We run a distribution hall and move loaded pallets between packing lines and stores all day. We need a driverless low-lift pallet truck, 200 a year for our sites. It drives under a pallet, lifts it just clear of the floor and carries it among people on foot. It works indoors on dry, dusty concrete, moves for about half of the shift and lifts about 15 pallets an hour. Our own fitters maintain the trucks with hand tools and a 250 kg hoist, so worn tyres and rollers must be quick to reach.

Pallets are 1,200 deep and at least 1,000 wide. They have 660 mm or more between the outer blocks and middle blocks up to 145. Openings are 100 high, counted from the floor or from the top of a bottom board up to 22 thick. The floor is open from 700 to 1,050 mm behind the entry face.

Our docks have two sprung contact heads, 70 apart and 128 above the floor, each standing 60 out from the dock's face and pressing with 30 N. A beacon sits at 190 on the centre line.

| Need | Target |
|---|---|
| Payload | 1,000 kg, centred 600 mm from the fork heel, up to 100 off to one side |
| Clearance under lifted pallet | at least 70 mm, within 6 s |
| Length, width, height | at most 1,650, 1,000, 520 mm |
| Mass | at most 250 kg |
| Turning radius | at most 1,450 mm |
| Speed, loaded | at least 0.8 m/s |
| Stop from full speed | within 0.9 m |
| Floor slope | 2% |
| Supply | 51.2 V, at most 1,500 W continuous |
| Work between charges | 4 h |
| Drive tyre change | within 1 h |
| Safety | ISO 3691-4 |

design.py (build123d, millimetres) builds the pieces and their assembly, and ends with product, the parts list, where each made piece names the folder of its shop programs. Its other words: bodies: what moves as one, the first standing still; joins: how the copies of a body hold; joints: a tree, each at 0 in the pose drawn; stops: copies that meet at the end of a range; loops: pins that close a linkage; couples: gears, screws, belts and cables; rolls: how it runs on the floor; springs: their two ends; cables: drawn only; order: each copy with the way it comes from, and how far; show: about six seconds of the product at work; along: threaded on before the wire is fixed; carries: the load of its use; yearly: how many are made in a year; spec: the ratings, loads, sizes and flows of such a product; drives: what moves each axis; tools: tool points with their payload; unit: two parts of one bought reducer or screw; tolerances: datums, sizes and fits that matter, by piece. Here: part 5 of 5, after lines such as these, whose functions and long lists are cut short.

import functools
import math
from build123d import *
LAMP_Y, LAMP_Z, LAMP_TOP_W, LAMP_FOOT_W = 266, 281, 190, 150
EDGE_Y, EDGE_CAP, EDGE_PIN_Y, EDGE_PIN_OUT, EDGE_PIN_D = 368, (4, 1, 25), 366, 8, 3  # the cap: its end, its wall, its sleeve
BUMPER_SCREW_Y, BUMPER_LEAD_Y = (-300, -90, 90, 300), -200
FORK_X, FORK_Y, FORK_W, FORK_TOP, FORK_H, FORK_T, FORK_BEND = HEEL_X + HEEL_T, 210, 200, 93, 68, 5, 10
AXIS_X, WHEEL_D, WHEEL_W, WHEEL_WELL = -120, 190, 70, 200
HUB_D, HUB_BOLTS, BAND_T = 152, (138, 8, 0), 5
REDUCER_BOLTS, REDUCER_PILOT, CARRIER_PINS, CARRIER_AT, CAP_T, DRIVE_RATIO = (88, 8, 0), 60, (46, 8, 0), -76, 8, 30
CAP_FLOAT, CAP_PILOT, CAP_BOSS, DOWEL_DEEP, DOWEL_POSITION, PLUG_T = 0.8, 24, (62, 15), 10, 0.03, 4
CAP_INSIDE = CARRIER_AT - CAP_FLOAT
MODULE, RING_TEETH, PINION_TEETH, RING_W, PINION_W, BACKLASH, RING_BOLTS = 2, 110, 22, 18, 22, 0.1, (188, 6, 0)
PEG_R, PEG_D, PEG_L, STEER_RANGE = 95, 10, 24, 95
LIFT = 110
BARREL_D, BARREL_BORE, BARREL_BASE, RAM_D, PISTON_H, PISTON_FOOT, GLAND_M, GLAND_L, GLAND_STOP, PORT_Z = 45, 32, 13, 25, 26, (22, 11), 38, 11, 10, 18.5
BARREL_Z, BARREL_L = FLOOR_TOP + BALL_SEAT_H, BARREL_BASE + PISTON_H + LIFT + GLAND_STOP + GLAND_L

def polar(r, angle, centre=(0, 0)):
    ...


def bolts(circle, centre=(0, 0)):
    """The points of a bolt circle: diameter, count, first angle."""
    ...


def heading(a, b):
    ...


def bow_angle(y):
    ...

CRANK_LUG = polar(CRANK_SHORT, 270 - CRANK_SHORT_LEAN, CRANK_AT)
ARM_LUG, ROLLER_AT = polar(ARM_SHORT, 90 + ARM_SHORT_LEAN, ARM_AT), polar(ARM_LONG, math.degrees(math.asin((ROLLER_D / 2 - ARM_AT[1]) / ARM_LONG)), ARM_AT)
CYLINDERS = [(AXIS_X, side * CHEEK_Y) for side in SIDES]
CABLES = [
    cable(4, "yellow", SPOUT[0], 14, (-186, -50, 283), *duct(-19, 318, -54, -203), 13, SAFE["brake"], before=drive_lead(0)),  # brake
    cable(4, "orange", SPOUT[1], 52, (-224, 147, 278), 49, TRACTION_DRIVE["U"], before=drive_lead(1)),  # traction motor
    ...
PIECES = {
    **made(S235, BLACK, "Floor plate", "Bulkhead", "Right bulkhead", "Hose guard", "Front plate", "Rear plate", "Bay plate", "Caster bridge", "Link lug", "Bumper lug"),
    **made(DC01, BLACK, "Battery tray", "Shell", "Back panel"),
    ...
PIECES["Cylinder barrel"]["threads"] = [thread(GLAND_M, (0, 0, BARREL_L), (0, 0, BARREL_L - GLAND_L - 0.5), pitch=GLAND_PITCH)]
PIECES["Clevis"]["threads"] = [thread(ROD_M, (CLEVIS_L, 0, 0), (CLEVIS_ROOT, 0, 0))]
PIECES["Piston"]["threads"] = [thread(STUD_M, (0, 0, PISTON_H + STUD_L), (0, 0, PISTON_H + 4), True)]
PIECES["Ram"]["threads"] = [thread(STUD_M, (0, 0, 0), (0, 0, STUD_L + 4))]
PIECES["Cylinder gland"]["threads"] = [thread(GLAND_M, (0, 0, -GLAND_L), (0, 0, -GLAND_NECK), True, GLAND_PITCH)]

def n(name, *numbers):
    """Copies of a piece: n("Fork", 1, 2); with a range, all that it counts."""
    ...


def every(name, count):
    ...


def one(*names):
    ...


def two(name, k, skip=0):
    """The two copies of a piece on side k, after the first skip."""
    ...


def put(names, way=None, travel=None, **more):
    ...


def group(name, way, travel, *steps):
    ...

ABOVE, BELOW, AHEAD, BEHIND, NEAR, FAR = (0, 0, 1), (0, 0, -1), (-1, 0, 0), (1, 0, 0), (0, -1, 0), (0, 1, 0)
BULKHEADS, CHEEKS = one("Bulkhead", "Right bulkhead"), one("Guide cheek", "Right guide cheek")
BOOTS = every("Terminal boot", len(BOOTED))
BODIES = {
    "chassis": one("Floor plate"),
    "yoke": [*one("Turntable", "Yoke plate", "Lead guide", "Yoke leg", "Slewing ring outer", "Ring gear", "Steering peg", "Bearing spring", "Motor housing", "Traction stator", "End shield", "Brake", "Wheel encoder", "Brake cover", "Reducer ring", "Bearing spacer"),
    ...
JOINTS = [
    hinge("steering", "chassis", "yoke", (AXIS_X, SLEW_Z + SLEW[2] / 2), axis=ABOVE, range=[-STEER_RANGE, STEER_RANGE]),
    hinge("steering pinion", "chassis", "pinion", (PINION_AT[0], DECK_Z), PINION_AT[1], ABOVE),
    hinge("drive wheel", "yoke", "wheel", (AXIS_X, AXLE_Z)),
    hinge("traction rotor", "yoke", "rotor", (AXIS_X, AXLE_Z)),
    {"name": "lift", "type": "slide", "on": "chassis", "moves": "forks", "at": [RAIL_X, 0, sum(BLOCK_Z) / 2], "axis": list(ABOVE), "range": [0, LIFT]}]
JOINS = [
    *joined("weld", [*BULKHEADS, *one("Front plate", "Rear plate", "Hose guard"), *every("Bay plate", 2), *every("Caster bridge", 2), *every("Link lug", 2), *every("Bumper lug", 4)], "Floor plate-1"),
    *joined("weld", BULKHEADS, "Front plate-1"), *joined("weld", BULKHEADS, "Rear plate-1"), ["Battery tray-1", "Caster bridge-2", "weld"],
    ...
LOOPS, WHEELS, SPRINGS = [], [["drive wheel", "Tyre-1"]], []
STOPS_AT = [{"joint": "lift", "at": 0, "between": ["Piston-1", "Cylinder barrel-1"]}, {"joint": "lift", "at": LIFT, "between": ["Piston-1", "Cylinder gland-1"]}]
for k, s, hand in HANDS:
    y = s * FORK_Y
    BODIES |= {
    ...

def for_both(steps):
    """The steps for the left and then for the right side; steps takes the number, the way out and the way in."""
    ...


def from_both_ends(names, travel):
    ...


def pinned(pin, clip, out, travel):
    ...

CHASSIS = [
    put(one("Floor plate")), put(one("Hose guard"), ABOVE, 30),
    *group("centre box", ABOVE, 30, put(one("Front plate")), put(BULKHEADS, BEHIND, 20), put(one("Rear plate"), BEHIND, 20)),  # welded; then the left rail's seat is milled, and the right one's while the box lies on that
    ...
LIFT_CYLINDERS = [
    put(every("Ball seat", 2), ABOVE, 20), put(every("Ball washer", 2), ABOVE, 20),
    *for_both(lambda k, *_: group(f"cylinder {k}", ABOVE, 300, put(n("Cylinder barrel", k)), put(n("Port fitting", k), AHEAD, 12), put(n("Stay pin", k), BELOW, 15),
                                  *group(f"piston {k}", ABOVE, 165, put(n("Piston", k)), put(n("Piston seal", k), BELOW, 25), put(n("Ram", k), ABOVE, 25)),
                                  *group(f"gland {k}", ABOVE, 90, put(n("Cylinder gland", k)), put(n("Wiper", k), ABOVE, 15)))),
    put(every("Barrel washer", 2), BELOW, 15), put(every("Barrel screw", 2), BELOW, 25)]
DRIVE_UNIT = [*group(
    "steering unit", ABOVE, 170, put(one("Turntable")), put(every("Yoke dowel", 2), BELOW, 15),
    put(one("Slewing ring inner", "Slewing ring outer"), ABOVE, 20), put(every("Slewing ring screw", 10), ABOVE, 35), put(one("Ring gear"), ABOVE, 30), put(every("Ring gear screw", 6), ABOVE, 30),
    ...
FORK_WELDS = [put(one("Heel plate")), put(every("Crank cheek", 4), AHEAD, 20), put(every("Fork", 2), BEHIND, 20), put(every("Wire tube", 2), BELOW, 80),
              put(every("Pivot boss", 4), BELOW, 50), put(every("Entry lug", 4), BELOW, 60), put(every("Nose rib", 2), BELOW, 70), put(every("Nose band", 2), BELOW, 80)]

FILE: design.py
FORK_LINKAGE = for_both(lambda k, out, inward: [
    put(n("Tip sensor", k), BEHIND, 35), put(n("Tip sensor nut", k), path=[[-32, 0, 0], [0, 0, -70]]),
    put(n("Entry roller", k), BELOW, 50), *pinned(f"Entry pin-{k}", f"Entry clip-{k}", out, 70),
    *group(f"roller arm {k}", [[0, 0, -5], [-25, 0, 0], [0, 0, -100]], None, put(n("Arm tube", k)), put(n("Arm cheek", 2 * k - 1), inward, 15), put(n("Arm cheek", 2 * k), out, 15), *from_both_ends(two("Pivot bush", k, 4), 25),
           *group(f"rod {k}", ABOVE, 50, put(n("Push rod", k)), put(n("Rod eye", k), BEHIND, 10), *from_both_ends(two("Link bush", k, 8), 20),
                  put(n("Clevis nut", k), (*polar(1, 180 + heading(CRANK_LUG, ARM_LUG))[:1], 0, polar(1, 180 + heading(CRANK_LUG, ARM_LUG))[1]), 40),
                  put(n("Clevis", k), (*polar(1, 180 + heading(CRANK_LUG, ARM_LUG))[:1], 0, polar(1, 180 + heading(CRANK_LUG, ARM_LUG))[1]), 30)),
           *pinned(f"Rod pin-{k}", f"Link clip-{6 + k}", out, 125),
           *group(f"roller {k}", BELOW, 70, put([*n("Roller core", k), *n("Load roller", k)]), put([*n("Roller bearing inner", 2 * k - 1), *n("Roller bearing outer", 2 * k - 1)], FAR, 20),
                  put([*n("Roller bearing inner", 2 * k), *n("Roller bearing outer", 2 * k)], NEAR, 20)),
           put(two("Roller shim", k), BELOW, 60), *pinned(f"Roller axle-{k}", f"Pivot clip-{2 + k}", out, 125)),
    put(n("Pivot pin", k), out, 205), put(two("Spring pin", k), BELOW, 40),
    *group(f"crank {k}", ABOVE, 250, put(n("Bell crank", k)), put(n("Crank hub", k) + n("Crank boss", k), inward, 40), *from_both_ends(two("Pivot bush", k), 25),
           put(n("Link bush", k), out, 20), *from_both_ends(two("Link bush", k, 4), 20)),
    *pinned(f"Crank pin-{k}", f"Pivot clip-{k}", out, 85), *pinned(f"Clevis pin-{k}", f"Link clip-{4 + k}", out, 60),
    put(n("Pallet sensor", k), AHEAD, 25), put(n("Pallet sensor nut", k), AHEAD, 20), put(two("Tie link", k), AHEAD, 50), *pinned(f"Link pin-{k}", f"Link clip-{k}", out, 40)])
# The cheeks go on their rails first, and the welded frame is then shimmed and screwed to them as they stand; so no error of a weldment is forced into the blocks.
# Once the forks sink by their own weight, the dowels' holes are drilled and reamed through heel plate and cheeks, with an angle drill.
GUIDES = for_both(lambda k, out, inward: [
    *group(f"cheek {k}", ABOVE, 300, put([CHEEKS[k - 1]]), put(n("Ram bearing", k), out, 15), put(two("Guide block", k), inward, 20), put(n("Block screw", range(8 * k - 7, 8 * k + 1)), out, 20),
           put(n("Lead clamp", k) + n("Loop clamp", k), out, 10), put(n("Clamp screw", k) + n("Loop clamp screw", k), out, 35)),
    *pinned(f"Ram pin-{k}", f"Ram clip-{k}", out, 40)])
UNDER_FORK = [[40, 0, 0], [0, 0, -90]]  # the way in for the screws and the lower dowels
FORK_FRAME = [*GUIDES, put(every("Cheek shim", 2), BEHIND, 10), *group("fork frame", BEHIND, 230, *FORK_WELDS, *FORK_LINKAGE),
              *(put(n("Cheek screw", k, 2 + k), path=UNDER_FORK) for k in (2, 1)),
              *for_both(lambda k, _, inward: pinned(f"Link pin-{2 + k}", f"Link clip-{2 + k}", inward, 40)),
              put(n("Cheek dowel", 1, 3), path=UNDER_FORK), put(n("Cheek dowel", 2, 4), BEHIND, 40)]
ELECTRICS = [
    *for_both(lambda k, out, _: [put(n("Servo drive", k), AHEAD, 100), put(two("Servo drive screw", k), out, 35)]),
    put(one("Converter"), ABOVE, 200), put(every("Converter screw", 2), AHEAD, 35), put(one("Power pack"), ABOVE, 200), put(every("Pump screw", 2), ABOVE, 90),
    put(one("Power shelf"), ABOVE, 100), put(every("Shelf washer", 2), AHEAD, 5), put(every("Shelf screw", 2), AHEAD, 15),
    put([*every("Contactor", 4), *one("Fuse block", "Return bar", "Precharge resistor")], ABOVE, 90), put(every("Ear screw", 14), ABOVE, 80), put(BOOTS, ABOVE, 10),
    put(one("Fan"), NEAR, 20), put(every("Fan screw", 4), NEAR, 25), put(n("Battery pad", 3), NEAR, 10), put(one("Battery"), ABOVE, 200),
    *group("strap", ABOVE, 280, put(one("Battery strap")), put(n("Battery pad", 1), BELOW, 10), put(n("Battery pad", 2), BEHIND, 10)), put(one("Strap screw"), AHEAD, 15),
    *for_both(lambda k, *_: group(f"buttons {k}", ABOVE, 300, put(n("Button frame", k)), put([*n("Stop button", k), *one("Start button" if k == 1 else "Key switch")], ABOVE, 40),
                                  put(n("Button nut", k, 2 + k), BELOW, 35), put(n("Lid post", k), ABOVE, 12), put(n("Post nut", k), BELOW, 10))),
    *for_both(lambda k, out, _: [put(two("Frame screw", k), path=[[-20, 0, 0], [0, 90 * out[1], 0]])]), put(every("Foot screw", 3), ABOVE, 330),
    put(one("Computer"), ABOVE, 80), put(every("Computer screw", 2), ABOVE, 80), put(every("Plate post", 6), ABOVE, 80),
    *group("electronics plate", ABOVE, 40, put(one("Electronics plate")), put(every("Board standoff", 4), BELOW, 15)), put(every("Plate screw", 3), ABOVE, 20),
    put(one("IO board"), ABOVE, 20), put(every("Board screw", 4), ABOVE, 15),
    *group("lidar", ABOVE, 150, put(one("Lidar bracket")), put(one("Lidar", "Lidar window", "Lidar cap"), ABOVE, 10), put(every("Lidar screw", 4), BELOW, 15),
           put(one("Obstacle camera"), AHEAD, 30), put(every("Camera screw", 2), AHEAD, 15)), put(every("Bracket screw", 2), AHEAD, 15),
    *group("back panel", ABOVE, 130, put(one("Back panel")), put(one("Safety relay"), AHEAD, 10), put(every("Relay screw", 2), BEHIND, 15)),
    put(every("Panel screw", 4), BEHIND, 15),
    *group("duct", ABOVE, 170, put(one("Cable duct")), put(every("Loop guide", 2), AHEAD, 10), put(every("Loop guide screw", 4), BEHIND, 12),
           put(n("Lead clamp", 3, 4), FAR, 10), put(n("Clamp screw", 3, 4), FAR, 15), put(every("Clamp nut", 2), NEAR, 10)),
    put(every("Duct screw", 3), ABOVE, 50), put(one("Battery plug"), ABOVE, 20)]


def outward(y, way=1):
    return (*polar(way, 180 - bow_angle(y)), 0)


COVERS = [
    *group("shell", ABOVE, 400, put(one("Shell")), put(one("Front panel", "Antenna"), AHEAD, 15), put(one("Antenna nut"), BEHIND, 10),
           *for_both(lambda k, out, inward: [put(n("Lamp lens", k), outward(out[1] * LAMP_Y, -1), 15), put(n("Lamp board", k), outward(out[1] * LAMP_Y, -1), 10),
                                             put(two("Lamp screw", k), outward(out[1] * LAMP_Y, -1), 15), put(n("Line projector", k), out, 10), put(two("Projector screw", k), inward, 12)])),
    put(every("Shell screw", 4), BEHIND, 15), put(one("Bumper rail"), AHEAD, 20), *(put(n("Bumper screw", k + 1), outward(y), 25) for k, y in enumerate(BUMPER_SCREW_Y)),
    put(one("Grommet"), outward(BUMPER_LEAD_Y), 20), put(every("Edge pin", 2), ABOVE, 35),
    *group("edge", AHEAD, 20, put(one("Safety edge")), *for_both(lambda k, out, _: [put(n("Edge cap", k), (*polar(1, out[1] * (90 - bow_angle(EDGE_Y))), 0), 30)])),
    *group("contacts", AHEAD, 35, put(one("Contact frame")), put(every("Contact plate", 2), AHEAD, 20), put(every("Pole screw", 4), BEHIND, 20), put(every("Contact terminal", 2), BEHIND, 20),
           put(every("Cable lug", 2), BEHIND, 10), put(every("Terminal screw", 2), BEHIND, 12)), put(every("Contact screw", 4), AHEAD, 25),
    put(one("Docking sensor"), AHEAD, 20), put(every("Dock eye screw", 2), AHEAD, 25), put(one("Charge socket", "Socket cap"), NEAR, 30),
    put(one("Main switch"), NEAR, 25), put(one("Lid"), ABOVE, 170), put(every("Lid screw", 2), ABOVE, 30), put(every("Catch screw", 2), BEHIND, 15)]

product = {
    "name": "Autonomous low-lift pallet truck",
    "yearly": 200,
    "pieces": PIECES,
    "bodies": BODIES,
    "joins": JOINS,
    "joints": JOINTS,
    "loops": LOOPS,
    "stops": STOPS_AT,
    "springs": SPRINGS,
    "couples": [{"follows": "steering pinion", "drive": "steering", "ratio": -RING_TEETH / PINION_TEETH, "between": ["Pinion-1", "Ring gear-1"]},
                {"follows": "traction rotor", "drive": "drive wheel", "ratio": DRIVE_RATIO, "between": ["Reducer sun-1", "Reducer carrier-1"], "unit": True}],
    "drives": [
        {"joint": "drive wheel", "by": ["Traction stator-1", "Traction rotor-1"], "rated": 65, "peak": 170, "speed": 600, "brake": True},  # 2.4 N m x 30 x 0.9; the reducer limits the peak
        {"joint": "steering", "by": ["Steering motor-1", "Steering motor shaft-1"], "rated": 110, "peak": 220, "speed": 90},  # 0.64 N m x 40 x 5 x 0.86
        {"joint": "lift", "by": ["Cylinder barrel-1", "Piston-1"], "rated": 11800, "peak": 12600, "speed": 25, "brake": True}],
    # With friction the rated load takes 78 bar and the relief valve opens at 85, so more than 1,190 kg stays down; with a pallet on the forks, the truck doesn't drive off until the upper lift switch is made.
    "tools": [{"on": "Fork-1", "at": [FORK_X + 600, 0, FORK_TOP], "payload_kg": 1000}],  # midway between the forks, which share the load
    "rolls": {"along": [1, 0, 0], "wheels": WHEELS, "driven_by": "drive wheel"},
    "carries": [{"on": every("Fork", 2), "newtons": 9810}],
    "tolerances": {"Hub cap": {"general": "ISO 2768-mK", "datums": [[0, HUB_BOLTS[0] / 2 + 5, -WHEEL_W / 2], [0, CAP_PILOT / 2, CAP_INSIDE - 2]],
                               "features": [{"at": [x, y, CAP_INSIDE - DOWEL_DEEP / 2], "size": "H7", "position": DOWEL_POSITION} for x, y in bolts(CARRIER_PINS)]},
                   "together": [["Heel plate", "Guide cheek"], ["Heel plate", "Right guide cheek"]]},
    # Rails
    #   51.2 V battery, 54 A at most, fused inside, by its plug to the 50 A fuse, 6 and 4 mm2: K1, K2, then the traction drive (18 A, 47 A peak), the steering drive (5 A, 10 A peak) and, by K3, the pump (13 A, at standstill only).
    #   With the plug pulled the whole truck is dead; with it in, every stud is under a boot.
    #   Precharge: 47 ohm lie across K1. K2 closes first and charges the drives with 1.2 A at most; K1 follows after 0.5 s.
    #   51.2 V charging, 15 A: contact plates by K4 to the fuse block; the flank's socket to the battery's fused charge port. All returns meet on the return bar.
    #   24 V, 6 A: 5 A fuse, main switch, converter, IO board; from there, each through a resettable fuse of its own, to computer, drive logic, safety relay, coils, lamps and sensors. 5 V and 3.3 V are made on the IO board.
    # Drivers and inputs
    #   Traction motor (three orange cores of 4 mm2) and its absolute encoder (green): traction drive, through kingpin and loop. Steering motor (orange) and encoder (green): steering drive.
    #   Pump motor: K3. Coils of K3 and K4, lowering valve, fan, lamps and projectors: low-side outputs of the IO board (grey).
    #   Lift and steering switches, tip, pallet and docking sensors: inputs of the IO board (grey). Drives, battery, safety relay and computer: CAN (violet). Scanner's data (blue), antenna: computer.
    # Stop circuit (yellow)
    #   Into the safety relay: both stop buttons, the safety edge, the OSSD pairs of scanner and obstacle camera (which the relay feeds), start button, key switch, the mirror contacts of K1 and K2, and the encoders' safe channels by way of the drives.
    #   Out of it: both poles of the brake coil, which has no other supply; the coils of K1 and K2; STO of both drives; and, through the IO board, the lowering valve's feed.
    #   So a stop closes the brake, takes the torque off the drives and holds the forks, whatever the drives or the computer do; a welded contactor bars the next start.
    #   Bumper first, both fields are 0.9 m long at 1 m/s: 0.55 to brake with the most that can be lifted, 0.2 to react, and the rest to spare.
    #   The scanner's lies 430 above the floor. The camera's reaches from 50 up to it: it has the truck's width from 0.35 m ahead of the shell, and sees what is 200 high from 0.11 m.
    #   Where a field is muted, as at the dock, the relay stops the truck above 0.1 m/s: that takes 25 mm, and the safety edge gives 29. Forks first it allows 0.25 m/s, behind the tip sensors.
    #   Key switch: automatic; override, which lets it back off a pressed edge at 0.1 m/s while start is held; tow, which opens only the brake while start is held. A charger on the socket feeds this when the battery is flat.
    "cables": CABLES,
    "order": [*CHASSIS, *LIFT_CYLINDERS, *DRIVE_UNIT, *FORK_FRAME, *ELECTRICS, *COVERS],
    "show": [{"light": True, "seconds": 0.3}, {"move": {"drive wheel": 360}, "seconds": 1.4}, {"move": {"lift": LIFT}, "seconds": 1.4}, {"move": {"drive wheel": 0}, "seconds": 1.4},
             {"move": {"steering": STEER_RANGE - 5}, "seconds": 0.7}, {"move": {"steering": 0}, "seconds": 0.7}, {"move": {"lift": 0}, "seconds": 1.2}],
    "spec": {"grams": 200000, "size": [1493, 870, 467], "volts": 51.2, "watts": 1500, "run_hours": 4,
             "loads": [{"in": barrel, "bar": 100} for barrel in every("Cylinder barrel", 2)],  # behind the check valve, a bump in the floor takes them past the relief
             "flows": [{"of": "hydraulic oil", "bar": 100, "in": [x - BARREL_D / 2 - 20, y, BARREL_Z + PORT_Z], "out": [x - BARREL_BORE / 2 + 3, y, BARREL_Z + PORT_Z], "bore": 4} for x, y in CYLINDERS]},
}
